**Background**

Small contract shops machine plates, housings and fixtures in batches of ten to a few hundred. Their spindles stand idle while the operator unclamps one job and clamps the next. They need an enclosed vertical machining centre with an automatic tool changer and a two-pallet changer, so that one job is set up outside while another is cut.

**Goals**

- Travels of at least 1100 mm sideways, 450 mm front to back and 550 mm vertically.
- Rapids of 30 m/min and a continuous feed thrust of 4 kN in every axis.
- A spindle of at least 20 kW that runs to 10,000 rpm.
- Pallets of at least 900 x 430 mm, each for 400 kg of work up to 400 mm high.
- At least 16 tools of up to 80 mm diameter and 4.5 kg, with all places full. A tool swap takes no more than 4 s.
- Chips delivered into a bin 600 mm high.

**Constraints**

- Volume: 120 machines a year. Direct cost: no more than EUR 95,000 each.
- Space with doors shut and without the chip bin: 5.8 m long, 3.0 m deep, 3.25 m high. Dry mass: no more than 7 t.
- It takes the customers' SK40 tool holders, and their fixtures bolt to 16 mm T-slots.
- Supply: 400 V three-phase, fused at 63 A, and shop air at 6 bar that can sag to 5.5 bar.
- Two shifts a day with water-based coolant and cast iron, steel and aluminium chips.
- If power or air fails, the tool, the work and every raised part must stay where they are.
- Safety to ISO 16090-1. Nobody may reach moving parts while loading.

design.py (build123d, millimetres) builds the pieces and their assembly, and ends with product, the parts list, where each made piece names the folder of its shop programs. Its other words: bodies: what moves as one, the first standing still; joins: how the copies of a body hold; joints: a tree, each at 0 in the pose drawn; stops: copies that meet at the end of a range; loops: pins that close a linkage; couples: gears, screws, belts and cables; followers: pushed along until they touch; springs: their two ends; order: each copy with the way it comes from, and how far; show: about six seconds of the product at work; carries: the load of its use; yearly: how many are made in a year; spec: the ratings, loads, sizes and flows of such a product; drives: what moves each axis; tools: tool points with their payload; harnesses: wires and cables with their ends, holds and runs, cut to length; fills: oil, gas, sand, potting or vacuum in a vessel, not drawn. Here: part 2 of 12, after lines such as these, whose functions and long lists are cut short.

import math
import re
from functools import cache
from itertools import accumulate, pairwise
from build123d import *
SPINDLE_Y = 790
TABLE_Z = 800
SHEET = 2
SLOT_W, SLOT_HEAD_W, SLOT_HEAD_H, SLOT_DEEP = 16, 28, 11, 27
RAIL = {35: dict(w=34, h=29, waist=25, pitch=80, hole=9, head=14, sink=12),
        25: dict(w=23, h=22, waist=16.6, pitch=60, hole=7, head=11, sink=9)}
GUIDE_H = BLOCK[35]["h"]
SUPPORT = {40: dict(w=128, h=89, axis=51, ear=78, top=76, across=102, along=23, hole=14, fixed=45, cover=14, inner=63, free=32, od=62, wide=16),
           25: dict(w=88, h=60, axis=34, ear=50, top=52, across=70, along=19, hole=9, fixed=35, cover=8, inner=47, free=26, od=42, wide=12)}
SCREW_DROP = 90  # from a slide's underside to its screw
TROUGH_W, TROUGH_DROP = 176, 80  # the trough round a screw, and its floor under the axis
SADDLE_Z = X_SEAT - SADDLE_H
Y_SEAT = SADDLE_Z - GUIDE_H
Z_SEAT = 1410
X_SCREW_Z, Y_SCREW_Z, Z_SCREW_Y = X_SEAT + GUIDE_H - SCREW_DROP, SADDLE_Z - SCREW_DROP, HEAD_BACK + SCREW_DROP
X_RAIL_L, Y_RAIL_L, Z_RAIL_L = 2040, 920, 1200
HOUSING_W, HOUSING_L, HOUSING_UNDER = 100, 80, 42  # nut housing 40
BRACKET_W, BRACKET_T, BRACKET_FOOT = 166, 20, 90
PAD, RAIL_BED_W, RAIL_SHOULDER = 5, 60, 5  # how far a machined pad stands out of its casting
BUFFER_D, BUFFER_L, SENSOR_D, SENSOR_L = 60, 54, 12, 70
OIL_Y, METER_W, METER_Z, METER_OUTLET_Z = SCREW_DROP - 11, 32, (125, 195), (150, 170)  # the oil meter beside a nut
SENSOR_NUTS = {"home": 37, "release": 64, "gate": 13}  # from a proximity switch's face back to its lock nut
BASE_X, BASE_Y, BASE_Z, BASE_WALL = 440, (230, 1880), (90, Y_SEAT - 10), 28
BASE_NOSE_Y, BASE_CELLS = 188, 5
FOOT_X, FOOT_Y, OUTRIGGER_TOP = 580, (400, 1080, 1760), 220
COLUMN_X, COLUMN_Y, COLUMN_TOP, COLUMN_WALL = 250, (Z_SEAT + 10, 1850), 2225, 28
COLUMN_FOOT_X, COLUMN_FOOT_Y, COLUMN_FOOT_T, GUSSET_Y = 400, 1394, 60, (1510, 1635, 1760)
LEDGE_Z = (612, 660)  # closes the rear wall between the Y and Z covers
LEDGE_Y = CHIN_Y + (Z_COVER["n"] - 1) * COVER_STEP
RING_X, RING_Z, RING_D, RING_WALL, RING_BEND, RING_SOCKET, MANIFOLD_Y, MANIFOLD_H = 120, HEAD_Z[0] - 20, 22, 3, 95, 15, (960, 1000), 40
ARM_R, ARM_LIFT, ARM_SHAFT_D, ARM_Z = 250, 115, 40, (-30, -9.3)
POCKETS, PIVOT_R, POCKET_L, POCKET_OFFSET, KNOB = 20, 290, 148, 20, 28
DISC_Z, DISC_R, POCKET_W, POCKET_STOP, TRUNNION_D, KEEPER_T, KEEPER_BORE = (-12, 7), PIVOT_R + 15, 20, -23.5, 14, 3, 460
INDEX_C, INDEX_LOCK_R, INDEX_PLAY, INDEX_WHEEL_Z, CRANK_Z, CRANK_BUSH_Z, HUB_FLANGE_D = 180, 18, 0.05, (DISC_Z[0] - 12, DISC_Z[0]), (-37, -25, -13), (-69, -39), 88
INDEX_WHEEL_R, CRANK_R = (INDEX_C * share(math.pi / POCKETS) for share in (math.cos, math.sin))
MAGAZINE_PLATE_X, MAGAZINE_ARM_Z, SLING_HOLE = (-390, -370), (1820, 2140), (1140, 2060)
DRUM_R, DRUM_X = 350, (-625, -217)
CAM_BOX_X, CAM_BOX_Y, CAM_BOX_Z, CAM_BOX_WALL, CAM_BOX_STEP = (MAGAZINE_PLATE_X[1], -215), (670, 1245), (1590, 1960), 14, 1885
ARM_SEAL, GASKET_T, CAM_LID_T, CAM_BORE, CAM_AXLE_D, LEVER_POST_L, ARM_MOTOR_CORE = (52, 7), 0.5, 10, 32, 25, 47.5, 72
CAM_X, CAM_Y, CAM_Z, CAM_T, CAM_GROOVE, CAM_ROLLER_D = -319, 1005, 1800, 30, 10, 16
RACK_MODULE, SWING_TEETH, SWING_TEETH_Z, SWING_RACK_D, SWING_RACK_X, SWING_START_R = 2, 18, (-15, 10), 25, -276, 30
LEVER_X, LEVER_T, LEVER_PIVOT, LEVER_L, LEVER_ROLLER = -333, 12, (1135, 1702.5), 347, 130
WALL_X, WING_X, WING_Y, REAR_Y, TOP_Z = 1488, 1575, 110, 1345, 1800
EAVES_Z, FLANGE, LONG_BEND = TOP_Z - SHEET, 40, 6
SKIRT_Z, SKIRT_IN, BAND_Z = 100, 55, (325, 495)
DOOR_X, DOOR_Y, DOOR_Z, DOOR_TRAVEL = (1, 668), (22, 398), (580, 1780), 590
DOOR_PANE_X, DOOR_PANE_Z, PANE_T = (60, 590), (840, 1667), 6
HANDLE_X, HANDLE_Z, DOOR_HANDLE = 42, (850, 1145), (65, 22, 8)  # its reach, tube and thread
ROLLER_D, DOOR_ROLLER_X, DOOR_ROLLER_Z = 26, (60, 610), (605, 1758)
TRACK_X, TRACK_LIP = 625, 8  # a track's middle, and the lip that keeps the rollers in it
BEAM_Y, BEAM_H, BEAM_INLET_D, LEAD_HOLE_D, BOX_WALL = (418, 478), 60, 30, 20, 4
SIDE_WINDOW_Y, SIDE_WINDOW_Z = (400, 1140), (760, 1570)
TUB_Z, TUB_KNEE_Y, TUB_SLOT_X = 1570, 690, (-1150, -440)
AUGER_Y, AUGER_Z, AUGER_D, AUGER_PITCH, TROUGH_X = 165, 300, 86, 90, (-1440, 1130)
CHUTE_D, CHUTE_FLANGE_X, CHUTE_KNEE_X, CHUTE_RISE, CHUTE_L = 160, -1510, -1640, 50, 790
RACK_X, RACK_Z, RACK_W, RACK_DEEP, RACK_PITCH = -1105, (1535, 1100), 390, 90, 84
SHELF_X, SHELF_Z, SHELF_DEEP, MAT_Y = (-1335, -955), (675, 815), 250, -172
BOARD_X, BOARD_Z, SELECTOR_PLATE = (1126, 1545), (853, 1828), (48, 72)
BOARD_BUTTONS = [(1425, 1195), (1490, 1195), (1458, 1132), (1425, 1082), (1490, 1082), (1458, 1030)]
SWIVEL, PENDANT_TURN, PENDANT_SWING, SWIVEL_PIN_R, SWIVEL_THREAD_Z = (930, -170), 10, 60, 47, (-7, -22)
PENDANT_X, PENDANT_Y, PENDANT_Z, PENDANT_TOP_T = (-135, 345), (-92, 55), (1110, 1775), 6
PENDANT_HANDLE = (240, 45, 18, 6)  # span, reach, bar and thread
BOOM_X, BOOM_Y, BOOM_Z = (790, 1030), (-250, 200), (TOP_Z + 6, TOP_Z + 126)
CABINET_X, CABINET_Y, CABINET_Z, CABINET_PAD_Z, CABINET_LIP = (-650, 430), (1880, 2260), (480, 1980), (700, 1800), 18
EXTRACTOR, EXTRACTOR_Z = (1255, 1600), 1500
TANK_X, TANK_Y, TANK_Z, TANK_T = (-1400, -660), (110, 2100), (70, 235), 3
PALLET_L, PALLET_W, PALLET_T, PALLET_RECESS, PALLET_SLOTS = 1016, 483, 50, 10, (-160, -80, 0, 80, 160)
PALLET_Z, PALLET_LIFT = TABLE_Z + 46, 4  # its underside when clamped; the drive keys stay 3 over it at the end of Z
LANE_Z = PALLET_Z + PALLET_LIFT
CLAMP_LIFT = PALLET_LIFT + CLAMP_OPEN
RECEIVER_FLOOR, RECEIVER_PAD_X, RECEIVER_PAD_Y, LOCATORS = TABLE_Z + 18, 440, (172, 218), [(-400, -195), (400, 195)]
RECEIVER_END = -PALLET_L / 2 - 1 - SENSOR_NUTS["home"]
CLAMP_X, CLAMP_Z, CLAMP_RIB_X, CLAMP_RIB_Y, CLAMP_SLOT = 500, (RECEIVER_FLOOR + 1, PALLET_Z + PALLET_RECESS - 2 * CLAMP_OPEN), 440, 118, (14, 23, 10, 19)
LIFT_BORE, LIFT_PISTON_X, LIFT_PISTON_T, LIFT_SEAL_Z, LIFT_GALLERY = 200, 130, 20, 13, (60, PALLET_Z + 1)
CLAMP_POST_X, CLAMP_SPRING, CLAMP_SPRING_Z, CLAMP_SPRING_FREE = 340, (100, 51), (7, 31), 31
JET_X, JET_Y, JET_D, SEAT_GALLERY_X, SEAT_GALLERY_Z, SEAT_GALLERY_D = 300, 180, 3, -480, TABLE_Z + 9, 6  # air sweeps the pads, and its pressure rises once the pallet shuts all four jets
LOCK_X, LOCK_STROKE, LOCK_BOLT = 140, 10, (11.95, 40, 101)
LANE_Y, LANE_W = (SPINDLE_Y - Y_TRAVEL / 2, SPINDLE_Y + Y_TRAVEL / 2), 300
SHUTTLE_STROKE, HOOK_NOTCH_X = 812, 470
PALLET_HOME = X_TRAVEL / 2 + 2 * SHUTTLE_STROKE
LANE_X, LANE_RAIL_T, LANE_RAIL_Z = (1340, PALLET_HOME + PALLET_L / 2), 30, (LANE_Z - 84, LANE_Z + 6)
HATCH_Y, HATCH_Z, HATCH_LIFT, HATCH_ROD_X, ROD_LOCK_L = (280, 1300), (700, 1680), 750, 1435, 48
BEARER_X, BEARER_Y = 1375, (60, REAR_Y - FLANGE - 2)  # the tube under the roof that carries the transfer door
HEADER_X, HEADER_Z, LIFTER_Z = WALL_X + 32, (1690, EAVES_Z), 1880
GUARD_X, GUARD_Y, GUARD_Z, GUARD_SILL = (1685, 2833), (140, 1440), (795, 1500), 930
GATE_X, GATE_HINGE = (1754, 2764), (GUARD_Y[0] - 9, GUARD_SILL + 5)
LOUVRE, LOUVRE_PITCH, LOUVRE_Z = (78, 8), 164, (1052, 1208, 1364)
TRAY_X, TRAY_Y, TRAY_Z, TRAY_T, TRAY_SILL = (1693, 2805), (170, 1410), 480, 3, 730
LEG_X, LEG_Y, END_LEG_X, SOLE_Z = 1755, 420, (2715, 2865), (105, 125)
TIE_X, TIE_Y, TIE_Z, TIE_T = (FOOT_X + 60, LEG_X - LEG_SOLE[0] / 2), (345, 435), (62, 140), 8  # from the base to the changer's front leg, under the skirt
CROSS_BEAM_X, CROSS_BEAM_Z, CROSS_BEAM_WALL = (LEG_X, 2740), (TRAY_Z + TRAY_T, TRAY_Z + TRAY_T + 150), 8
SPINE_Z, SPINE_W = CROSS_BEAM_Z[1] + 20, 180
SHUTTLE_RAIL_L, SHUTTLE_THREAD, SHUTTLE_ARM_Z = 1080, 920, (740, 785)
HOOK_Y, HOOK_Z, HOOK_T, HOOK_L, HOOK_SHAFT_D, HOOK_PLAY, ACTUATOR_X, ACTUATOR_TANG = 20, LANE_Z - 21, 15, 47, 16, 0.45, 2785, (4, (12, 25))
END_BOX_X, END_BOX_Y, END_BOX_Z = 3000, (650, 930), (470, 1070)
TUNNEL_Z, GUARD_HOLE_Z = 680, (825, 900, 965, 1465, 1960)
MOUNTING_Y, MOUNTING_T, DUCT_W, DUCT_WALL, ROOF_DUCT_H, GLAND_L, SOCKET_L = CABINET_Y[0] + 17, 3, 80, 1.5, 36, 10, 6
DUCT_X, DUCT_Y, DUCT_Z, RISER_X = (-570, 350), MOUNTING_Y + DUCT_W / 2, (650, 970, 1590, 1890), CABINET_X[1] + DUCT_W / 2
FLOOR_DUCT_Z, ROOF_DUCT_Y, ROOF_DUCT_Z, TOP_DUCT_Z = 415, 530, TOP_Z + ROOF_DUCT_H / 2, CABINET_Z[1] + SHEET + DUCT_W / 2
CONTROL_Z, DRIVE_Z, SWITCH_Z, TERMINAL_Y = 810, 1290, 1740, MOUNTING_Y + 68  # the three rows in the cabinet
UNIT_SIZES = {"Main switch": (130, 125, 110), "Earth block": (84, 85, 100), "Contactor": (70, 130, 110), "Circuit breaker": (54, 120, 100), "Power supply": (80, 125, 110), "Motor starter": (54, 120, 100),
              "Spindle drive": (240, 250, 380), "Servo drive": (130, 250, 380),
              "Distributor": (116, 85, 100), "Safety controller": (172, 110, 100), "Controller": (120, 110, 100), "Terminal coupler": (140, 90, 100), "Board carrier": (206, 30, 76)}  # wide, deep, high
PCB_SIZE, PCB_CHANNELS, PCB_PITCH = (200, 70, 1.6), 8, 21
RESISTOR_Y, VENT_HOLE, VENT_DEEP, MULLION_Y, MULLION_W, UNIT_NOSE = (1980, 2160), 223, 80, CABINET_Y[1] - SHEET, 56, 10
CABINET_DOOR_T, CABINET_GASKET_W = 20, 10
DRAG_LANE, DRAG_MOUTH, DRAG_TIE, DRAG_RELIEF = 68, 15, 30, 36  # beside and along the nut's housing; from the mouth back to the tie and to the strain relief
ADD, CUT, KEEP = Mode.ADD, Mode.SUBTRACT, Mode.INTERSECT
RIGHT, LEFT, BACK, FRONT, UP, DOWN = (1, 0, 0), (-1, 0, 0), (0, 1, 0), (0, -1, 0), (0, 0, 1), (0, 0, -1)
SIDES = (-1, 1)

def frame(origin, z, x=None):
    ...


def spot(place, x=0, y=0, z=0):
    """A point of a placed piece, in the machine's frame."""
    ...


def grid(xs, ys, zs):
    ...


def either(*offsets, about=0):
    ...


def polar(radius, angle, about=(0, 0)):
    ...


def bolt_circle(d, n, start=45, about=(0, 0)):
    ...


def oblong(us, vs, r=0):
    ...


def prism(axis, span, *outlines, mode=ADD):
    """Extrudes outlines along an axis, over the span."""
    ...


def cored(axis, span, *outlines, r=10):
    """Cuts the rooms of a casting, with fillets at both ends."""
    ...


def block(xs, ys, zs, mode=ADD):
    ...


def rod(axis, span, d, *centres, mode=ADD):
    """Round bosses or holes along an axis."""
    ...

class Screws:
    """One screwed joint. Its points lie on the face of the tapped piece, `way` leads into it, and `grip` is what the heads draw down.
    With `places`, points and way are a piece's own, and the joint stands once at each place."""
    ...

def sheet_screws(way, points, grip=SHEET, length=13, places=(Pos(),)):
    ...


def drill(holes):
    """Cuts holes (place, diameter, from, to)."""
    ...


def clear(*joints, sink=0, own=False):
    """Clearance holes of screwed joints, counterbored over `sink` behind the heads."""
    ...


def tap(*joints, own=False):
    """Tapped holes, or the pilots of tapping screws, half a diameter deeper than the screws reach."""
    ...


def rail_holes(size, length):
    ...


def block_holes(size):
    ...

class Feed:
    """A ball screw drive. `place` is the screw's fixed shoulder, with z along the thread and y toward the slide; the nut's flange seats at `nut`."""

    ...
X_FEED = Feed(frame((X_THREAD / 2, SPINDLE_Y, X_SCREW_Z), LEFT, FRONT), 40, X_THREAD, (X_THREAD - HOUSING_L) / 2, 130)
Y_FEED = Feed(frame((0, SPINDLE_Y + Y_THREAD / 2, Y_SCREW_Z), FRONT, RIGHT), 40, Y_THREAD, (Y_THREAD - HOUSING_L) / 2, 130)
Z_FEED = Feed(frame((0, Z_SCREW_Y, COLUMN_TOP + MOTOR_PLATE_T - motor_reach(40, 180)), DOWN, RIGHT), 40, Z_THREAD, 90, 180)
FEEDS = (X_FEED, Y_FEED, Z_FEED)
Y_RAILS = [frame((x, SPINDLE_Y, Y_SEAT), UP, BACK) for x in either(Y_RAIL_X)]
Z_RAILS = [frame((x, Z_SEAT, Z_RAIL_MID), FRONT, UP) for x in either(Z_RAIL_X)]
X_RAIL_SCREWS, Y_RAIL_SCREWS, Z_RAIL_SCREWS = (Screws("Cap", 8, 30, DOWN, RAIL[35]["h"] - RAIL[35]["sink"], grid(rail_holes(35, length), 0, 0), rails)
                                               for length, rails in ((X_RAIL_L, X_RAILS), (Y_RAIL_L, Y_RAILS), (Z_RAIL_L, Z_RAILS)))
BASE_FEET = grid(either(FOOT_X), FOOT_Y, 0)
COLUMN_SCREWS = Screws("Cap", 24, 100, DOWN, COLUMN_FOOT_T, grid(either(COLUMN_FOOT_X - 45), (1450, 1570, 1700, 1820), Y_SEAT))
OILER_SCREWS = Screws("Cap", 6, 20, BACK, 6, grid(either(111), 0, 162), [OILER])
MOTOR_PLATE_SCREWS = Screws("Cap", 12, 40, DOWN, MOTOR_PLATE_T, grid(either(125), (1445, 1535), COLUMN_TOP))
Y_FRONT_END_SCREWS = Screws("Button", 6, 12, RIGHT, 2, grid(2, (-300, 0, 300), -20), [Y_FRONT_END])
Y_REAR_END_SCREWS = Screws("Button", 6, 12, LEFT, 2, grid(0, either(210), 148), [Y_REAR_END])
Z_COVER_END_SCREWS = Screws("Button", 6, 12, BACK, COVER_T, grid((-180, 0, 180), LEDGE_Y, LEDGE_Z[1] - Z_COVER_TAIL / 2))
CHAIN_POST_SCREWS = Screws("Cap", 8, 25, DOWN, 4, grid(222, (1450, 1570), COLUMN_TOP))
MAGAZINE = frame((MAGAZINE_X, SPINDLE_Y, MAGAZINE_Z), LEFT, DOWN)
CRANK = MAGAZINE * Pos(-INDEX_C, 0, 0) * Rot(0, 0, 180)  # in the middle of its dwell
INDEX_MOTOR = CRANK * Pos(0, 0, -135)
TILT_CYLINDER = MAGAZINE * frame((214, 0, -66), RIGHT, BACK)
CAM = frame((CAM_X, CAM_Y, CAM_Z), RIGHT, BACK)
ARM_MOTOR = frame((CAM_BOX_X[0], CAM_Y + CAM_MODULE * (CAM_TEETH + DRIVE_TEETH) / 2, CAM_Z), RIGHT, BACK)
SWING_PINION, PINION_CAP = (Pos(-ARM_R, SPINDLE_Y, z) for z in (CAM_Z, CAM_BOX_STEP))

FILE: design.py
LEVER_RISE = math.degrees(math.asin(ARM_LIFT / 2 / LEVER_L))
LEVER = frame((LEVER_X, *LEVER_PIVOT), RIGHT, FRONT) * Rot(0, 0, -LEVER_RISE)
CAM_ROLLERS = [frame((SWING_RACK_X - 11, CAM_Y - SWING_START_R, CAM_Z), LEFT, UP), LEVER * Pos(LEVER_ROLLER, 0, LEVER_T), LEVER * Pos(LEVER_L, 0, LEVER_T + LEVER_POST_L), CRANK * Pos(CRANK_R, 0, CRANK_Z[1])]
DRUM_POSTS = [(600, 1860), (640, 2200), (910, 2240)]
MAGAZINE_SCREWS = Screws("Cap", 16, 60, RIGHT, 36, grid(-COLUMN_X, (1530, 1700), (1880, 1980, 2080)))
KEEPER_SCREWS = Screws("Button", 6, 12, DOWN, KEEPER_T, [(*p, DISC_Z[1]) for p in bolt_circle(2 * PIVOT_R, POCKETS // 2, 180 / POCKETS)], [MAGAZINE])
DISC_SCREWS = Screws("Cap", 10, 45, DOWN, DISC_Z[1] - INDEX_WHEEL_Z[0], [(*p, INDEX_WHEEL_Z[0]) for p in bolt_circle(68, 6, 0)], [MAGAZINE])
INDEX_MOTOR_SCREWS = Screws("Cap", 6, 20, UP, 8, [(*p, 0) for p in bolt_circle(160, 4, 0)], [INDEX_MOTOR])
TILT_CYLINDER_SCREWS = Screws("Cap", 6, 25, DOWN, 12, grid(either(16.25), either(16.25), 0), [TILT_CYLINDER])  # ISO cylinder front 32
TILT_BRACKET_SCREWS = Screws("Cap", 6, 25, LEFT, 13, grid(MAGAZINE_PLATE_X[0], either(36, about=SPINDLE_Y), spot(TILT_CYLINDER)[2] - 6))
INDEX_END_SCREW = Screws("Button", 6, 12, UP, 3, [(0, 0, -212)], [CRANK])
PINION_END_SCREW = Screws("Button", 6, 12, DOWN, 3, [(0, 0, CAM_X + CAM_T - CAM_BOX_X[0] - 1)], [ARM_MOTOR])
CAM_BOX_SCREWS = Screws("Cap", 12, 40, LEFT, CAM_BOX_WALL, [(CAM_BOX_X[0], y, z) for y, z in ((740, 1715), (860, 1650), (1050, 1650), (1130, 1915))])
CAM_SCREWS = Screws("Cap", 6, 20, DOWN, 13, [(*polar(40, a), CAM_GROOVE) for a in (60, -20, -100)], [CAM])
FORK_JAW_SCREWS = Screws("Cap", 6, 20, LEFT, 8, grid(PIVOT_R + KNOB + 12.3, either(11), -79), [MAGAZINE])
PINION_CAP_SCREWS = Screws("Button", 6, 12, DOWN, 5, grid(0, either(34), 0), [PINION_CAP])
CAM_LID_SCREWS = Screws("Cap", 6, 20, LEFT, GASKET_T + CAM_LID_T, [*grid(CAM_BOX_X[1], (710, 950, 1190), CAM_BOX_Z[0] + 7), (CAM_BOX_X[1], 710, CAM_BOX_STEP - 7),
                                                                      *grid(CAM_BOX_X[1], (960, 1190), CAM_BOX_Z[1] - 7), *grid(CAM_BOX_X[1], (CAM_BOX_Y[0] + 7, CAM_BOX_Y[1] - 7), 1750)])
ARM_MOTOR_SCREWS = Screws("Cap", 8, 25, UP, 12, grid(either(54), either(54), 0), [ARM_MOTOR])
DRUM_SCREWS = Screws("Button", 6, 12, LEFT, SHEET, [(DRUM_X[1], *p) for p in DRUM_POSTS])

# ---------------------------------------------------------------- enclosure: places and screwed joints; pairs are left, right

PAN_SCREWS = [Screws("Cap", 10, 25, (-s, 0, 0), 4, grid(s * BASE_X, (300, 690, 1080), 425)) for s in SIDES]
FRONT_FOOT_SCREWS = [sheet_screws(DOWN, grid([s * x for x in (80, 530, 980, 1420)], 28, BAND_Z[1])) for s in SIDES]
WING_SCREWS = [sheet_screws((-s, 0, 0), grid(s * WALL_X, WING_Y + 22, (620, 1160, 1700))) for s in SIDES]
SIDE_FOOT_SCREWS = [sheet_screws(DOWN, grid(s * (WALL_X - 24), (120, 690, 1260), BAND_Z[1])) for s in SIDES]
REAR_FOOT_SCREWS = [sheet_screws(DOWN, grid([s * x for x in (600, 1200)], REAR_Y - 24, BAND_Z[1])) for s in SIDES]
CORNER_SCREWS = [sheet_screws(FRONT, grid(s * (WALL_X - 24), REAR_Y - SHEET, zs)) for s, zs in zip(SIDES, ((560, 1145, 1730), (540, 680, 1765)))]
WALL_COLUMN_SCREWS = [Screws("Button", 6, 12, (-s, 0, 0), SHEET, grid(s * COLUMN_X, 1440, (750, 1250, 1750))) for s in SIDES]
ROOF_FRONT_SCREWS = [sheet_screws(DOWN, grid([s * x for x in (700, 1530)], 18, EAVES_Z)) for s in SIDES]
ROOF_SIDE_SCREWS = [sheet_screws(DOWN, grid(s * (WALL_X - 24), (90, 210), EAVES_Z)) for s in SIDES]
ROOF_BEAM_SCREWS = [Screws("Button", 6, 12, DOWN, SHEET, grid([s * x for x in (700, BEARER_X)], sum(BEAM_Y) / 2, EAVES_Z)) for s in SIDES]
ROOF_REAR_SCREWS = sheet_screws(DOWN, grid((320, 1400), REAR_Y - 24, EAVES_Z))
BLANKING_SCREWS = sheet_screws(BACK, [*grid(-1070, REAR_Y - SHEET, (780, 940)), *grid((-820, -555), REAR_Y - SHEET, (685, 780))], 0)  # they close the rear wall's holes for accessories
BEARER_SCREWS = Screws("Button", 6, 12, DOWN, SHEET, grid(BEARER_X, (BEARER_Y[0] + 15, BEARER_Y[1] - 15), EAVES_Z))
TUB_REAR_SCREWS = sheet_screws(FRONT, grid((-1380, -900, -420), REAR_Y - SHEET, TUB_Z + 24))
TUB_BEAM_SCREWS = Screws("Button", 6, 12, FRONT, SHEET, grid((-1380, -1040, -700), BEAM_Y[1], 1772))
BRUSH_SCREWS = sheet_screws(UP, grid((-1120, -860), SPINDLE_Y + 68, TUB_Z + SHEET))
SIDE_PANE_SCREWS = sheet_screws(RIGHT, grid(SHEET + PANE_T - WALL_X, (SIDE_WINDOW_Y[0], sum(SIDE_WINDOW_Y) / 2, SIDE_WINDOW_Y[1]), (SIDE_WINDOW_Z[0] - 18, SIDE_WINDOW_Z[1] + 18)), SHEET + PANE_T, 19)
LAMP = frame((SHEET - WALL_X, 250, 1660), RIGHT, BACK)
LAMP_SCREWS = Screws("Button", 6, 12, UP, SHEET, grid(either(50), 0, 0), [LAMP])

HANDLES = [frame((s * HANDLE_X, DOOR_Y[0], sum(HANDLE_Z) / 2), FRONT, UP) for s in SIDES]
HANDLE_SCREWS = [Screws("Cap", 8, 25, UP, SHEET + PANE_T, grid(either((HANDLE_Z[1] - HANDLE_Z[0]) / 2), 0, 0), [place]) for place in HANDLES]
BEZEL_SCREWS = [Screws("Button", 5, 8, FRONT, SHEET, [(s * x, DOOR_Y[0] + SHEET + PANE_T, z) for x, z in [(325, 815), (325, 1692), *[(x, z) for x in (32, 618) for z in (1030, 1480)]]]) for s in SIDES]
DOOR_ROLLERS = [frame((s * x, y, z), way, RIGHT) for s in SIDES for y, z, way in zip(DOOR_Y, DOOR_ROLLER_Z, (FRONT, BACK)) for x in DOOR_ROLLER_X]
DOOR_TRACKS = [frame((x, y, z), UP, way) for y, z, way in zip((SHEET, BEAM_Y[0]), DOOR_ROLLER_Z, (RIGHT, LEFT)) for x in either(TRACK_X)]
DOOR_STOPS = [Pos(s * x, 12, DOOR_ROLLER_Z[0]) for s in SIDES for x in (DOOR_ROLLER_X[0] - ROLLER_D / 2 - 10, DOOR_ROLLER_X[1] + DOOR_TRAVEL + ROLLER_D / 2 + 10)]

AUGER = frame((TROUGH_X[1] + 4, AUGER_Y, AUGER_Z), LEFT, UP)
AUGER_PIN = AUGER * frame((-20, 0, 36), RIGHT)
AUGER_MOTOR_SCREWS = Screws("Button", 6, 12, DOWN, 4, [(*p, 0) for p in bolt_circle(70, 4)], [AUGER])
CHUTE = frame((CHUTE_FLANGE_X, AUGER_Y, AUGER_Z), LEFT, UP)
CHUTE_SCREWS = Screws("Cap", 8, 25, DOWN, 8, grid(either(70), either(70), 0), [CHUTE])

RACKS = [Pos(RACK_X, -SHEET, z) for z in RACK_Z]
RACK_SCREWS = sheet_screws(BACK, grid(either(1.5 * RACK_PITCH), SHEET, 34), 2 * SHEET, places=RACKS)
SHELF_SCREWS = sheet_screws(BACK, [*grid((SHELF_X[0] + 50, SHELF_X[1] - 50), 0, SHELF_Z[1] - 35), *grid(either(RACK_W / 2 - 25, about=RACK_X), 0, EAVES_Z - 20)])
VICE = Pos(SHELF_X[0] + 190, -70, SHELF_Z[1])
VICE_SCREWS = Screws("Button", 6, 12, UP, SHEET, grid(either(90), 0, 0), [VICE])
BOARD_SCREWS = sheet_screws(BACK, [(BOARD_X[0] + 15, 0, BOARD_Z[0] + 15), (BOARD_X[0] + 15, 0, 1460), (BOARD_X[1] - 15, 0, BOARD_Z[0] + 15), (BOARD_X[1] - 15, 0, 1770)])
FOLDER_SCREWS = sheet_screws(BACK, grid((1210, 1315), 0, 1735))
BOARD_PLACES = [frame((x, -SHEET, z), FRONT, RIGHT) for x, z in BOARD_BUTTONS]
BOARD_SWITCH = frame((1322, -SHEET, 1143), FRONT, RIGHT)

PENDANT = Pos(*SWIVEL, 0) * Rot(0, 0, PENDANT_TURN)
SWIVEL_PIN = PENDANT * Pos(SWIVEL_PIN_R, 0, PENDANT_Z[1] - PENDANT_TOP_T)
FACE = frame((PENDANT_X[0], PENDANT_Y[0] - 3, 0), FRONT, RIGHT)  # on the control panel: x from its left edge, y the height
CONSOLE = PENDANT * FACE
CONSOLE_BUTTONS, CONSOLE_STOP, CONSOLE_WHEEL = [(42, 1624), (42, 1304), (92, 1624), (92, 1304)], (66, 1518), (66, 1411)
SCREEN, KEYBOARD = ((128, 464), (1502, 1748)), ((128, 464), (1272, 1496))
CONSOLE_SCREWS = sheet_screws(DOWN, grid((11, 469), (1125, 1258, 1760), -3), 3, places=[CONSOLE])
SCREEN_SCREWS, KEYBOARD_SCREWS = (Screws("Button", 5, 8, DOWN, 4, grid((us[0] + 30, us[1] - 30), (vs[0] + 6, vs[1] - 6), 0), [CONSOLE]) for us, vs in (SCREEN, KEYBOARD))
PENDANT_GRIP = PENDANT * frame((110, -60, PENDANT_Z[0] - SHEET), DOWN, RIGHT)
PENDANT_GRIP_SCREWS = Screws("Button", 6, 12, UP, SHEET, grid(either(PENDANT_HANDLE[0] / 2), 0, 0), [PENDANT_GRIP])
BOOM_SCREWS = sheet_screws(DOWN, grid((BOOM_X[0] - 18, BOOM_X[1] + 18), 18, EAVES_Z), 8, 19)
BOOM_BEAM_SCREWS = Screws("Cap", 6, 20, DOWN, 8, grid((BOOM_X[0] - 18, BOOM_X[1] + 18), sum(BEAM_Y) / 2, EAVES_Z))
GUN_HOOKS = [PENDANT * Pos(-20, PENDANT_Y[0] - 40, PENDANT_Z[0] - 16), Pos(2965, END_BOX_Y[0], 815)]
KEY_RACK_SCREWS = sheet_screws(LEFT, grid(WING_X, WING_Y / 2, (1192, 1402)), 4)

CABINET_SCREWS = Screws("Cap", 12, 40, FRONT, SHEET, grid(either(190), CABINET_Y[0], CABINET_PAD_Z))
CABINET_HINGES = [Pos(x + 7 * s, CABINET_Y[1], z) * Rot(0, 90 + 90 * s, 0) for s, x in zip(SIDES, CABINET_X) for z in (700, 1760)]
CABINET_LOCKS = [frame((sum(CABINET_X) / 2 + 50 * s, CABINET_Y[1] + CABINET_DOOR_T, 1200), BACK, (-s, 0, 0)) for s in SIDES]
RESISTOR_SCREWS = sheet_screws(DOWN, grid((-115, 245), either(60, about=sum(RESISTOR_Y) / 2), CABINET_Z[1] + SHEET))
EXTRACTOR_BRACKET_SCREWS = sheet_screws(FRONT, grid((1065, 1430), REAR_Y, (1560, 1760)), 4)
EXTRACTOR_PLACE = Pos(*EXTRACTOR, EXTRACTOR_Z)
EXTRACTOR_SCREWS = Screws("Cap", 8, 25, UP, 4, [(*p, 0) for p in bolt_circle(300, 4)], [EXTRACTOR_PLACE])
CASTORS = [Pos(*p) for p in grid((TANK_X[0] + 70, TANK_X[1] - 70), (TANK_Y[0] + 90, TANK_Y[1] - 90), TANK_Z[0] - 12)]
PUMP = Pos(sum(TANK_X) / 2, TANK_Y[1] - 200, TANK_Z[1] + 4)
PUMP_SCREWS = Screws("Button", 6, 12, DOWN, 8, [(*p, 0) for p in bolt_circle(115, 4)], [PUMP])

# ---------------------------------------------------------------- pallet changer: places and screwed joints; pairs are front, rear

PALLETS = [Pos(0, SPINDLE_Y, PALLET_Z), Pos(PALLET_HOME, LANE_Y[1], LANE_Z)]
RECEIVER = Pos(0, SPINDLE_Y, 0)
LIFT_PISTONS, CLAMP_POSTS = ([RECEIVER * Pos(x, 0, RECEIVER_FLOOR) for x in either(offset)] for offset in (LIFT_PISTON_X, CLAMP_POST_X))
LIFT_PORT = frame((-CLAMP_X, *LIFT_GALLERY), LEFT, BACK)
SEAT_SENSOR = frame((-PALLET_L / 2 - 1, 0, PALLET_Z + 19), RIGHT, UP)
SEAT_PORT, *SEAT_PLUGS = [*[frame((RECEIVER_END, y, SEAT_GALLERY_Z), LEFT, BACK) for y in (JET_Y, -JET_Y)], frame((SEAT_GALLERY_X, RECEIVER_PAD_Y[1], SEAT_GALLERY_Z), BACK, RIGHT)]
LANE_LOCKS = [Pos(PALLET_HOME + LOCK_X, y + s * (LANE_W - LANE_RAIL_T) / 2, LANE_RAIL_Z[0]) for s, y in zip(SIDES, LANE_Y)]
ROLLER_Z = LANE_Z - ROLLER_D / 2
RECEIVER_ROLLER_X, LANE_ROLLER_X = range(-460, 461, 230), range(1365, 2750, 276)
RECEIVER_ROLLERS = [frame((x, SPINDLE_Y + s * LANE_W / 2, ROLLER_Z - CLAMP_LIFT), (0, s, 0), RIGHT) for s in SIDES for x in RECEIVER_ROLLER_X]
LANE_ROLLERS = [frame((x, y + s * LANE_W / 2, ROLLER_Z), (0, s, 0), RIGHT) for s in SIDES for y in LANE_Y for x in LANE_ROLLER_X]
LANE_RAIL_Y = [y + s * (LANE_W - LANE_RAIL_T) / 2 for y in LANE_Y for s in SIDES]
LANE_RAILS = [Pos(0, y, 0) for y in LANE_RAIL_Y]
LANE_STOPS = [Pos(LANE_X[1], y, LANE_RAIL_Z[0]) for y in LANE_Y]
RECEIVER_SCREWS = Screws("Cap", 12, 40, DOWN, 20, grid(either(372), either(sum(RECEIVER_PAD_Y) / 2 + 3), TABLE_Z), [RECEIVER])
POST_SCREWS = Screws("Cap", 10, 25, DOWN, 8, grid(either(CLAMP_POST_X), either(32), TABLE_Z), [RECEIVER])  # they take each post's pull into the table
LANE_RAIL_SCREWS = Screws("Cap", 10, 45, DOWN, 30, grid([x - 20 for x in CROSS_BEAM_X], 0, LANE_RAIL_Z[0]), LANE_RAILS)
LANE_STOP_SCREWS = Screws("Cap", 10, 25, LEFT, 10, grid(0, either((LANE_W - LANE_RAIL_T) / 2), 45), LANE_STOPS)

LEGS = [Pos(LEG_X, SPINDLE_Y + s * LEG_Y, 0) * Rot(0, 0, 90 + 90 * s) for s in SIDES]
CHANGER_FEET = [*map(spot, LEGS), (sum(END_LEG_X) / 2, SPINDLE_Y, 0)]
FOOT_NUTS = [Pos(x, y, z) for feet, z in ((BASE_FEET, BASE_Z[0] + 50), (CHANGER_FEET[:2], SOLE_Z[1]), (CHANGER_FEET[2:], SOLE_Z[0] - 21.5)) for x, y, _ in feet]
TIE_BASE_SCREWS, TIE_LEG_SCREWS = (Screws("Cap", 10, 25, way, TIE_T, grid(x, either(25, about=sum(TIE_Y) / 2), sum(SOLE_Z) / 2)) for way, x in zip((LEFT, RIGHT), TIE_X))
SHUTTLE_RAIL = Pos(2260, SPINDLE_Y - 45, SPINE_Z)
SHUTTLE_BLOCKS = [SHUTTLE_RAIL * Pos(x, 0, 0) for x in (320, 490)]
SHUTTLE_FEED = Feed(frame((2705, SPINDLE_Y + 35, SPINE_Z + SUPPORT[25]["axis"]), LEFT, FRONT), 25, SHUTTLE_THREAD, 20, 80)
SHUTTLE_RAIL_SCREWS = Screws("Cap", 6, 25, DOWN, RAIL[25]["h"] - RAIL[25]["sink"], grid(rail_holes(25, SHUTTLE_RAIL_L), 0, 0), [SHUTTLE_RAIL])
SHUTTLE_BLOCK_SCREWS = Screws("Cap", 6, 25, DOWN, 18, block_holes(25), SHUTTLE_BLOCKS)
SHUTTLE_PLATE_SCREWS = Screws("Cap", 8, 25, UP, 12, grid(either(52), -SUPPORT[25]["axis"] - 10, 12), [SHUTTLE_FEED.flange])
SHUTTLE_ARM_SCREWS = Screws("Cap", 10, 45, DOWN, 25, grid((2565, 2605, 2705), SPINDLE_Y, SHUTTLE_ARM_Z[0]))
SHUTTLE_HOOD_SCREWS = Screws("Button", 6, 12, FRONT, SHEET, grid((1900, 2560), SPINDLE_Y + SPINE_W / 2, SPINE_Z - 10))
GREASE_PORT = frame(Vector(spot(SHUTTLE_FEED.nut)) + (-27, 34, 0), BACK, RIGHT)
HOOK_SHAFTS = [frame((ACTUATOR_X, SPINDLE_Y + s * HOOK_Y, HOOK_Z), LEFT, (0, s, 0)) for s in SIDES]
HOOK_AT = [ACTUATOR_X - PALLET_HOME - HOOK_NOTCH_X + k * SHUTTLE_STROKE for k in (0, 1)]
HOOKS = [shaft * Pos(0, 0, z) for shaft in HOOK_SHAFTS for z in HOOK_AT]
ACTUATOR_SCREWS = Screws("Cap", 4, 16, DOWN, 10, grid(0, either(12), 0), HOOK_SHAFTS)

HATCH_GUIDES = [Pos(WALL_X - SHEET, SPINDLE_Y + s * 540, 1262) * Rot(90 + 90 * s, 0, 0) for s in SIDES]
HATCH_GUIDE_HOLES = (-400, -135, 135, 400)
HATCH_GUIDE_SCREWS = sheet_screws(LEFT, [spot(Pos(0, 0, HATCH_GUIDE_HOLES[3]) * guide) for guide in HATCH_GUIDES])
HATCH_PANE_SCREWS = sheet_screws(RIGHT, grid(WALL_X - 18, (330, 790, 1250), (1465, 1675)), PANE_T)
LIFTER = frame((HATCH_ROD_X, SPINDLE_Y, LIFTER_Z), DOWN, RIGHT)
LIFTER_SCREWS = Screws("Cap", 6, 20, DOWN, 5, grid(either(16.25), either(16.25), 0), [LIFTER])  # ISO cylinder front 32
LIFTER_BRACKET_SCREWS = Screws("Cap", 8, 25, DOWN, 5 + SHEET, grid(BEARER_X - 10, either(30, about=SPINDLE_Y), EAVES_Z))
HATCH_SENSOR = frame((WALL_X - SENSOR_NUTS["gate"], 1250, HATCH_Z[0] - 19), LEFT, BACK)  # it sees the door's foot only when that is right down
TUNNEL_SILL_SCREWS = Screws("Button", 6, 12, LEFT, SHEET, grid(WALL_X - SHEET, LANE_Y, HATCH_Z[0] - 19))
TUNNEL_TRAY_SCREWS = Screws("Button", 6, 12, LEFT, TRAY_T, grid(TRAY_X[0], LANE_Y, TRAY_SILL - 24))
TUNNEL_WALL_SCREWS = [sheet_screws(LEFT, [spot(Pos(0, 0, z) * guide) for z in HATCH_GUIDE_HOLES[:3]], 2 * SHEET) for guide in HATCH_GUIDES]
TUNNEL_GUARD_SCREWS = [sheet_screws(RIGHT, grid(GUARD_X[0], SPINDLE_Y + s * 625, (GUARD_HOLE_Z[0], *GUARD_HOLE_Z[3:]))) for s in SIDES]
GUARD_FOOT_SCREWS = [Screws("Button", 5, 8, DOWN, SHEET, grid(either(330, about=sum(GUARD_X) / 2), SPINDLE_Y + s * 634, GUARD_Z[0])) for s in SIDES]
END_BAND_SCREWS, END_GUARD_SCREWS = (sheet_screws(LEFT, grid(GUARD_X[1], either(625, about=SPINDLE_Y), zs)) for zs in (GUARD_HOLE_Z[:2], GUARD_HOLE_Z[2:]))
GATE_HINGES = [frame((x, y, GATE_HINGE[1]), way, inward) for y, inward in ((GATE_HINGE[0], BACK), (2 * SPINDLE_Y - GATE_HINGE[0], FRONT)) for x, way in zip(GATE_X, (RIGHT, LEFT))]
LATCH_X, LATCH_Z = (GATE_X[0] + 50, GATE_X[1] - 50), 1432
LATCHES = [frame((x, y, LATCH_Z), out, way) for y, out in ((GUARD_Y[0] - SHEET, FRONT), (GUARD_Y[1] + SHEET, BACK)) for x, way in zip(LATCH_X, (LEFT, RIGHT))]
LATCH_SCREWS = Screws("Button", 5, 8, DOWN, SHEET, grid(0, either(52), -SHEET), LATCHES)
REAR_GUARD = Pos(sum(GUARD_X), 2 * SPINDLE_Y, 0) * Rot(0, 0, 180)
GATE_KNOBS = [side * frame(((sum(GATE_X) + LOUVRE_PITCH) / 2, GUARD_Y[0] - SHEET, LATCH_Z), FRONT, RIGHT) for side in (Pos(), REAR_GUARD)]
GATE_KNOB_SCREWS = Screws("Button", 6, 12, UP, SHEET, [(0, 0, 0)], GATE_KNOBS)
END_LID_SCREWS = [sheet_screws((0, -s, 0), grid((2880, 2970), y, END_BOX_Z[1] - 14)) for s, y in zip(SIDES, (END_BOX_Y[0] + SHEET, END_BOX_Y[1] - SHEET))]
END_STOP = Pos(2890, SPINDLE_Y, END_BOX_Z[1])
END_BUTTONS = [frame((END_BOX_X, y, 870), RIGHT, BACK) for y in either(90, about=SPINDLE_Y)]

CONSOLE_PLACES = [CONSOLE * Pos(*p) for p in CONSOLE_BUTTONS]
GREEN_BUTTONS, RED_BUTTONS = CONSOLE_PLACES[:2] + BOARD_PLACES[:2], CONSOLE_PLACES[2:] + BOARD_PLACES[2::3]
BLACK_BUTTONS = BOARD_PLACES[3:5] + END_BUTTONS

# ---------------------------------------------------------------- services: places and screwed joints


class Unit:
    """A device in the cabinet. Its terminals are taken from the left, on its top and on its underside."""

    def __init__(self, copy, left, z):
        self.copy, self.size, self.z = copy, UNIT_SIZES[copy[:-2]], z
        self.place, self.taken = Pos(left + self.size[0] / 2, MOUNTING_Y, z), {UP: left + 1, DOWN: left + 1}


def row(z, gap, *names):
    lefts = accumulate((UNIT_SIZES[name][0] + gap for name in names), initial=DUCT_X[0] + 60)
    return [Unit(f"{name}-{names[:k].count(name) + 1}", left, z) for k, (name, left) in enumerate(zip(names, lefts))]


SWITCH_ROW = row(SWITCH_Z, 4, "Main switch", "Earth block", "Contactor", "Circuit breaker", "Power supply", "Contactor", *["Motor starter"] * 5)
MAIN_SWITCH, EARTH_BLOCK, CONTACTOR, BREAKER, POWER_SUPPLY, STARTER_CONTACTOR, *STARTERS = SWITCH_ROW
SPINDLE_DRIVE, X_DRIVE, Y_DRIVE, Z_DRIVE, SHUTTLE_DRIVE = DRIVE_ROW = row(DRIVE_Z, 4, "Spindle drive", *["Servo drive"] * 4)
DISTRIBUTOR, SAFETY, CONTROLLER, COUPLER, CARRIER = CONTROL_ROW = row(CONTROL_Z, 8, "Distributor", "Safety controller", "Controller", "Terminal coupler", "Board carrier")
DIN_RAILS = [Pos(sum(DUCT_X) / 2, MOUNTING_Y, z) for z in (SWITCH_Z, CONTROL_Z)]
PCB = CARRIER.place * frame((0, CARRIER.size[1], 0), BACK, LEFT)
PCB_SOCKET_X = [(k - (PCB_CHANNELS - 1) / 2) * PCB_PITCH for k in range(PCB_CHANNELS)]
PCB_SUPPLY_X, PCB_OUTPUT_X = 68, 0
DIN_RAIL_SCREWS = Screws("Button", 5, 8, FRONT, 1, grid(either(300), 0, 0), DIN_RAILS)
CABINET_DUCT_SCREWS = Screws("Button", 5, 8, FRONT, DUCT_WALL, grid(DUCT_X, MOUNTING_Y, (CONTROL_Z, SWITCH_Z)))
SPINDLE_DRIVE_SCREWS, SERVO_DRIVE_SCREWS = (Screws("Button", 5, 8, FRONT, 3, grid(xs, 0, either(202)), [unit.place for unit in units]) for xs, units in ((either(90), DRIVE_ROW[:1]), (0, DRIVE_ROW[1:])))
PCB_SCREWS = Screws("Cap", 4, 16, DOWN, PCB_SIZE[2], grid(either(93), either(28), 0), [PCB])
RESISTOR = Pos(65, sum(RESISTOR_Y) / 2, CABINET_Z[1] + SHEET)
BRAKING_SCREWS = sheet_screws(DOWN, grid(either(140), 0, 0), places=[RESISTOR])
VENTS = [frame((CABINET_X[0], 2110, z), LEFT, BACK) for z in (DUCT_Z[0], SWITCH_Z)]
CABLE_ENTRIES = [frame((CABINET_X[1] - SHEET, DUCT_Y, z), LEFT, BACK) for z in DUCT_Z[:3]]
MULLION_SCREWS = [sheet_screws(way, [(sum(CABINET_X) / 2, MULLION_Y - 18, z)]) for way, z in zip((DOWN, UP), CABINET_Z)]
ISOLATOR = frame((spot(MAIN_SWITCH.place)[0], CABINET_Y[1] + CABINET_DOOR_T, SWITCH_Z), BACK, RIGHT)
# Earth screws, each over a ring terminal
PLATE_BOND, COLUMN_BOND = (Screws("Button", 6, 12, FRONT, 1.5, [point]) for point in ((-300, MOUNTING_Y, 1045), (200, COLUMN_Y[1], 2180)))
DOOR_BONDS = [Screws("Button", 5, 8, BACK, 1, [(x - 50 * s, CABINET_Y[1] + CABINET_DOOR_T - SHEET, 1050)]) for s, x in zip(SIDES, CABINET_X)]

# The outer duct rises on the cabinet's right side, and these branches leave it
BRANCHES = {"top": [(RISER_X, DUCT_Y, TOP_DUCT_Z), (-460, DUCT_Y, TOP_DUCT_Z), (-460, 1340, TOP_DUCT_Z)],
            "roof": [(RISER_X, DUCT_Y, ROOF_DUCT_Z), (RISER_X, ROOF_DUCT_Y, ROOF_DUCT_Z), (1375, ROOF_DUCT_Y, ROOF_DUCT_Z)],
            "beam": [(RISER_X, DUCT_Y, ROOF_DUCT_Z), (RISER_X, sum(BEAM_Y) / 2, ROOF_DUCT_Z)],
            "floor": [(RISER_X, DUCT_Y, FLOOR_DUCT_Z), (-600, DUCT_Y, FLOOR_DUCT_Z)],
            "changer": [(x, y, FLOOR_DUCT_Z) for x, y in ((RISER_X, DUCT_Y), (640, DUCT_Y), (640, REAR_Y + DUCT_W / 2), (2300, REAR_Y + DUCT_W / 2), (2300, 905), (2940, 905))]}
RISER_SCREWS = sheet_screws(LEFT, grid(CABINET_X[1], DUCT_Y, (CONTROL_Z, DRIVE_Z)), DUCT_WALL)
ROOF_DUCT_SCREWS = sheet_screws(DOWN, [(RISER_X, 1200, TOP_Z), (1300, ROOF_DUCT_Y, TOP_Z)], DUCT_WALL)
TOP_DUCT_SCREW = sheet_screws(DOWN, [(-400, DUCT_Y, CABINET_Z[1] + SHEET)], DUCT_WALL)
PAN_DUCT_SCREW = sheet_screws(FRONT, [(1340, REAR_Y, FLOOR_DUCT_Z + 27)], DUCT_WALL)
DUCT_HANGERS = [sheet_screws(DOWN, [p]) for p in ((-560, DUCT_Y + 20, CABINET_Z[0] - SHEET), (2912, 905, END_BOX_Z[0] - SHEET))]
AIR_UNIT, VALVE_ISLAND, CHANGER_VALVES = Pos(CABINET_X[1], 2070, 830), frame((CABINET_X[1], 2070, 1165), RIGHT, UP), Pos(2905, 700, END_BOX_Z[0])
AIR_UNIT_SCREWS = sheet_screws(LEFT, grid(0, 60, either(42)), 3, places=[AIR_UNIT])
VALVE_SCREWS = [sheet_screws(DOWN, grid(either(80), 0, 0), 4, places=[place]) for place in (VALVE_ISLAND, CHANGER_VALVES)]
OILER_PORT_Z = range(1425, 1510, 25)

# A drag chain's frame: on its bed at the fixed mouth, x toward its bend
DRAG_PLACES = {"X": X_FEED.nut * frame((DRAG_LANE, -TROUGH_DROP - PAD, DRAG_MOUTH), BACK, DOWN), "Y": Y_FEED.nut * frame((DRAG_LANE, -TROUGH_DROP - PAD, DRAG_MOUTH), BACK, DOWN),
               "Shuttle": Pos(2660 - SHUTTLE_STROKE / 2, SPINDLE_Y - 80, SPINE_Z)}
DRAG_SCREWS = {axis: Screws("Button", 5, 8, DOWN, 2, grid((-22, -8), 0, 0), [place]) for axis, place in DRAG_PLACES.items()}
DRIVER_SCREWS = {axis: Screws("Button", 5, 8, LEFT, SHEET, grid(HOUSING_W / 2, OIL_Y, (26, 56)), [feed.nut]) for axis, feed in zip("XY", FEEDS)}
DRIVER_SCREWS["Shuttle"] = Screws("Button", 5, 8, DOWN, SHEET, grid(2635, (735, 760), SHUTTLE_ARM_Z[0]))
SADDLE_DUCT_X, SADDLE_DUCT_Y, SADDLE_DUCT_Z = (240, 1220), SPINDLE_Y - 30, SADDLE_Z + PAD - 10
SADDLE_DUCT_SCREWS = Screws("Button", 6, 12, UP, DUCT_WALL, grid((260, 1150), SADDLE_DUCT_Y - 30, SADDLE_Z + PAD))
SADDLE_PASSAGES, PASSAGE_D, TABLE_PASSAGE, MAGAZINE_PASSAGE = [(-80, SPINDLE_Y - 63), (1272, SADDLE_DUCT_Y + 10)], 40, (-610, 828), (940, 2040)
PAN_RAIL_X, GUN_PASSAGE, TIE_RAILS = 1420, (2975, 835), [Pos(2769, y, CROSS_BEAM_Z[1]) for y in either(275, about=SPINDLE_Y)]

# Grommets: the place of the face that they sit on, the hole, and how far they reach into it
GROMMETS = {"Mains grommet-1": (Pos(spot(MAIN_SWITCH.place)[0], MOUNTING_Y + 105, CABINET_Z[1] + SHEET), 32, 8), "Lead grommet-1": (Pos(BRANCHES["roof"][-1][0], 42, TOP_Z), LEAD_HOLE_D, 6),
            "Spigot grommet-1": (PENDANT * frame((0, 0, PENDANT_Z[1] + SWIVEL_THREAD_Z[1]), DOWN), 38, 10), "Hose grommet-1": (Pos(*TABLE_PASSAGE, TABLE_Z), 32, 10),
            "Hose grommet-2": (frame((MAGAZINE_PLATE_X[1] - 2, *MAGAZINE_PASSAGE), RIGHT), 32, 10)}
BEAM_INLET, DOOR_SWITCHES = Pos(RISER_X, sum(BEAM_Y) / 2, EAVES_Z), [Pos(x, sum(BEAM_Y) / 2, EAVES_Z - BEAM_H) for x in either(330)]
DOOR_SWITCH_SCREWS = Screws("Cap", 5, 30, UP, 24, grid(either(32), 0, 0), DOOR_SWITCHES)
TONGUE_Y, TONGUE_Z = DOOR_Y[1] - SHEET - 9.5, EAVES_Z - BEAM_H - 16
GATE_SENSORS = [frame((GATE_X[1] - 23, y - 3 * s, 1000), (0, s, 0), RIGHT) for s, y in zip(SIDES, GUARD_Y)]
SENSOR_LUG_Z = (-SENSOR_NUTS["gate"], 4 - SENSOR_NUTS["gate"])
PUMP_PORT, COOLANT_PORT = PUMP * frame((70, 0, 30), RIGHT), frame((RING_X, MANIFOLD_Y[1], RING_Z), BACK, RIGHT) * Rot(0, 0, -30)

# Devices in 22 holes: place, and the thickness that their nuts draw up
PANEL_DEVICES = [*[(CONSOLE * Pos(*p), 3) for p in (*CONSOLE_BUTTONS, CONSOLE_STOP, CONSOLE_WHEEL)], *[(p, 2 * SHEET) for p in (*BOARD_PLACES, BOARD_SWITCH)],
                 *[(p, SHEET) for p in (END_STOP, *END_BUTTONS, ISOLATOR, *CABINET_LOCKS)]]


# ---------------------------------------------------------------- frame castings


def t_slot(y, top, sizes=(SLOT_W, SLOT_HEAD_W, SLOT_HEAD_H, SLOT_DEEP), way=-1):
    """A slot of a throat, a head's width and height, and a depth, cut from the face `top` downward, or upward."""
    neck, head, high, deep = sizes
    half = [(neck / 2, 0), (neck / 2, deep - high), (head / 2, deep - high), (head / 2, deep)]
    return [(y + u, top + way * z) for u, z in half] + [(y - u, top + way * z) for u, z in half[::-1]]


def cells(span, count, wall):
    """The rooms between evenly spaced ribs."""
    step = (span[1] - span[0] - wall) / count
    return [(round(span[0] + wall + k * step), round(span[0] + (k + 1) * step)) for k in range(count)]


def rail_beds(rails, length, high):
    """Rail bed 35; the first rail is laid against a shoulder."""
    with Locations(*[rail * Pos(0, 0, -high / 2) for rail in rails]):
        Box(length, RAIL_BED_W, high)
    with Locations(rails[0] * Pos(0, (RAIL_BED_W + RAIL[35]["w"]) / 4, RAIL_SHOULDER / 2)):
        Box(length, (RAIL_BED_W - RAIL[35]["w"]) / 2, RAIL_SHOULDER)


def screw_pads(feed):
    """The pads on a trough's floor that carry a screw's supports and its motor's bracket."""
    pads = [(feed.screw * Pos(0, 0, -25), 64, SUPPORT[40]["axis"]), (feed.tail, 64, SUPPORT[40]["axis"])]
    if feed is not Z_FEED:
        pads.append((feed.flange * Pos(0, 0, BRACKET_FOOT / 2), BRACKET_FOOT, TROUGH_DROP))
    for place, long, drop in pads:
        with Locations(place * Pos(0, -(drop + TROUGH_DROP + PAD) / 2, 0)):
            Box(TROUGH_W, TROUGH_DROP + PAD - drop, long)


def slide_pads(blocks, feed, high):
    """Flange block 35 table, and the seat of the nut's housing and the oil meter."""
    with Locations(*[place * Pos(0, 0, GUIDE_H + high / 2) for place in blocks]):
        Box(100, 110, high)
    with Locations(feed.nut * Pos(0, SCREW_DROP + high / 2, METER_Z[1] / 2)):
        Box(110, high, METER_Z[1] + 10)


def sensor_holes(*places):
    drill([(place, SENSOR_D, -SENSOR_L - 20, 1) for place in places])  # M12 x 1


@cache
def base_casting():
    low, deck = BASE_Z
    floor = Y_SCREW_Z - TROUGH_DROP
    bays = cells(BASE_Y, BASE_CELLS, BASE_WALL)
    wings = [(s * (TROUGH_W / 2 + BASE_WALL), s * (BASE_X - BASE_WALL)) for s in SIDES]
    with BuildPart() as base:
        prism("X", either(BASE_X), [(BASE_Y[0], low), (BASE_Y[1], low), (BASE_Y[1], deck), (BASE_NOSE_Y, deck), (BASE_NOSE_Y, deck - 44), (BASE_Y[0], deck - 74)])
        prism("Z", (low, OUTRIGGER_TOP), *[oblong(either(FOOT_X + 60), either(100, about=y), 50) for y in FOOT_Y])
        block(either(COLUMN_FOOT_X), (COLUMN_FOOT_Y, BASE_Y[1]), (deck, Y_SEAT))
        rail_beds(Y_RAILS, Y_RAIL_L, Y_SEAT - deck)
        cored("Z", (floor - PAD, SADDLE_Z), oblong(either(TROUGH_W / 2), (BASE_Y[0] + BASE_WALL, BASE_Y[1] + 30), 20), r=4)
        screw_pads(Y_FEED)
        cored("Z", (low + BASE_WALL, deck - 50), *[oblong(xs, ys, 30) for xs in wings for ys in bays])
        cored("Z", (0, floor - BASE_WALL), *[oblong(either(TROUGH_W / 2), ys, 30) for ys in bays])
        cored("Z", (0, OUTRIGGER_TOP - BASE_WALL), *[oblong((s * BASE_X, s * (FOOT_X - 58)), either(66, about=y), 20) for s in SIDES for y in FOOT_Y])
        rod("Z", (low, low + BASE_WALL), 170, *[(sum(xs) / 2, sum(ys) / 2) for xs in wings for ys in bays], mode=CUT)  # the sand comes out here
        rod("X", either(BASE_X), 90, *[(sum(ys) / 2, 240) for ys in (bays[1], bays[3])], mode=CUT)  # for the lifting bars
        rod("Z", (low + 50, OUTRIGGER_TOP), 64, *[p[:2] for p in BASE_FEET], mode=CUT)
    return base.part


def make_base():
    with BuildPart() as base:
        add(base_casting())
        rod("Z", (BASE_Z[0], OUTRIGGER_TOP), 24, *[p[:2] for p in BASE_FEET], mode=CUT)
        sensor_holes(Y_FEED.sensor)
        tap(Y_RAIL_SCREWS, Y_FEED.support_screws, Y_FEED.bracket_screws, COLUMN_SCREWS, Y_FRONT_END_SCREWS, *PAN_SCREWS, DRAG_SCREWS["Y"], TIE_BASE_SCREWS)
    return base.part


COLUMN_STOREYS = cells((Y_SEAT + 80, COLUMN_TOP - 10), 4, COLUMN_WALL)


@cache
def column_casting():
    front, rear = COLUMN_Y
    foot_top, floor = Y_SEAT + COLUMN_FOOT_T + 3, Z_SCREW_Y + TROUGH_DROP
    inner, groove = COLUMN_X - COLUMN_WALL, TROUGH_W / 2 + COLUMN_WALL
    room = [(inner, rear - COLUMN_WALL, 25), (inner, front + 40, 25), (groove, front + 40, 25), (groove, floor + COLUMN_WALL, 25)]
    with BuildPart() as column:
        prism("Z", (Y_SEAT, COLUMN_TOP), oblong(either(COLUMN_X), COLUMN_Y, 12))
        prism("Z", (Y_SEAT, foot_top), oblong(either(COLUMN_FOOT_X), (COLUMN_FOOT_Y, BASE_Y[1])))
        for y in GUSSET_Y:  # gussets between the bolts
            prism("Y", either(15, about=y), [(-COLUMN_FOOT_X, foot_top), (COLUMN_FOOT_X, foot_top), (COLUMN_X, 1150), (-COLUMN_X, 1150)])
        prism("X", either(COLUMN_X - 12), [(front, foot_top), (COLUMN_FOOT_Y, foot_top), (COLUMN_FOOT_Y, LEDGE_Z[0]), (LEDGE_Y, LEDGE_Z[0]), (LEDGE_Y, LEDGE_Z[1]), (front, LEDGE_Z[1])])
        rail_beds(Z_RAILS, Z_RAIL_L, front - Z_SEAT)
        prism("Y", (rear, CABINET_Y[0]), *[oblong(either(COLUMN_X - 20), either(35, about=z), 10) for z in CABINET_PAD_Z])
        cored("Y", (Z_SEAT, floor + PAD), oblong(either(TROUGH_W / 2), (COLUMN_STOREYS[1][0], COLUMN_TOP + 30), 20), r=4)
        screw_pads(Z_FEED)
        cored("Z", COLUMN_STOREYS[0], oblong(either(inner), (front + 20, rear - COLUMN_WALL), 25))
        for zs in COLUMN_STOREYS[1:]:
            cored("Z", zs, room + [(-x, y, r) for x, y, r in room[::-1]])
        cored("Z", either(80, about=Y_SEAT), *[oblong((s * groove, s * inner), (front + 20, rear - COLUMN_WALL), 25) for s in SIDES])
        prism("Z", (Y_SEAT + 55, COLUMN_TOP), oblong(either(TROUGH_W / 2 - 6), (1610, 1780), 50), mode=CUT)  # through ribs and top
        prism("X", (inner - 25, COLUMN_X), oblong((1470, 1640), (2070, 2160), 20), mode=CUT)  # lifting window
        prism("Y", (COLUMN_FOOT_Y, BASE_Y[1]), oblong(either(TROUGH_W / 2), (Y_SEAT - 30, Y_SEAT + 80), 25), mode=CUT)  # arch over the Y motor
    return column.part


def make_column():
    with BuildPart() as column:
        add(column_casting())
        sensor_holes(Z_FEED.sensor)
        clear(COLUMN_SCREWS, sink=3)
        tap(Z_RAIL_SCREWS, Z_FEED.support_screws, MOTOR_PLATE_SCREWS, Y_REAR_END_SCREWS, Z_COVER_END_SCREWS, *WALL_COLUMN_SCREWS, MAGAZINE_SCREWS, CABINET_SCREWS, CHAIN_POST_SCREWS, OILER_SCREWS, COLUMN_BOND)
    return column.part
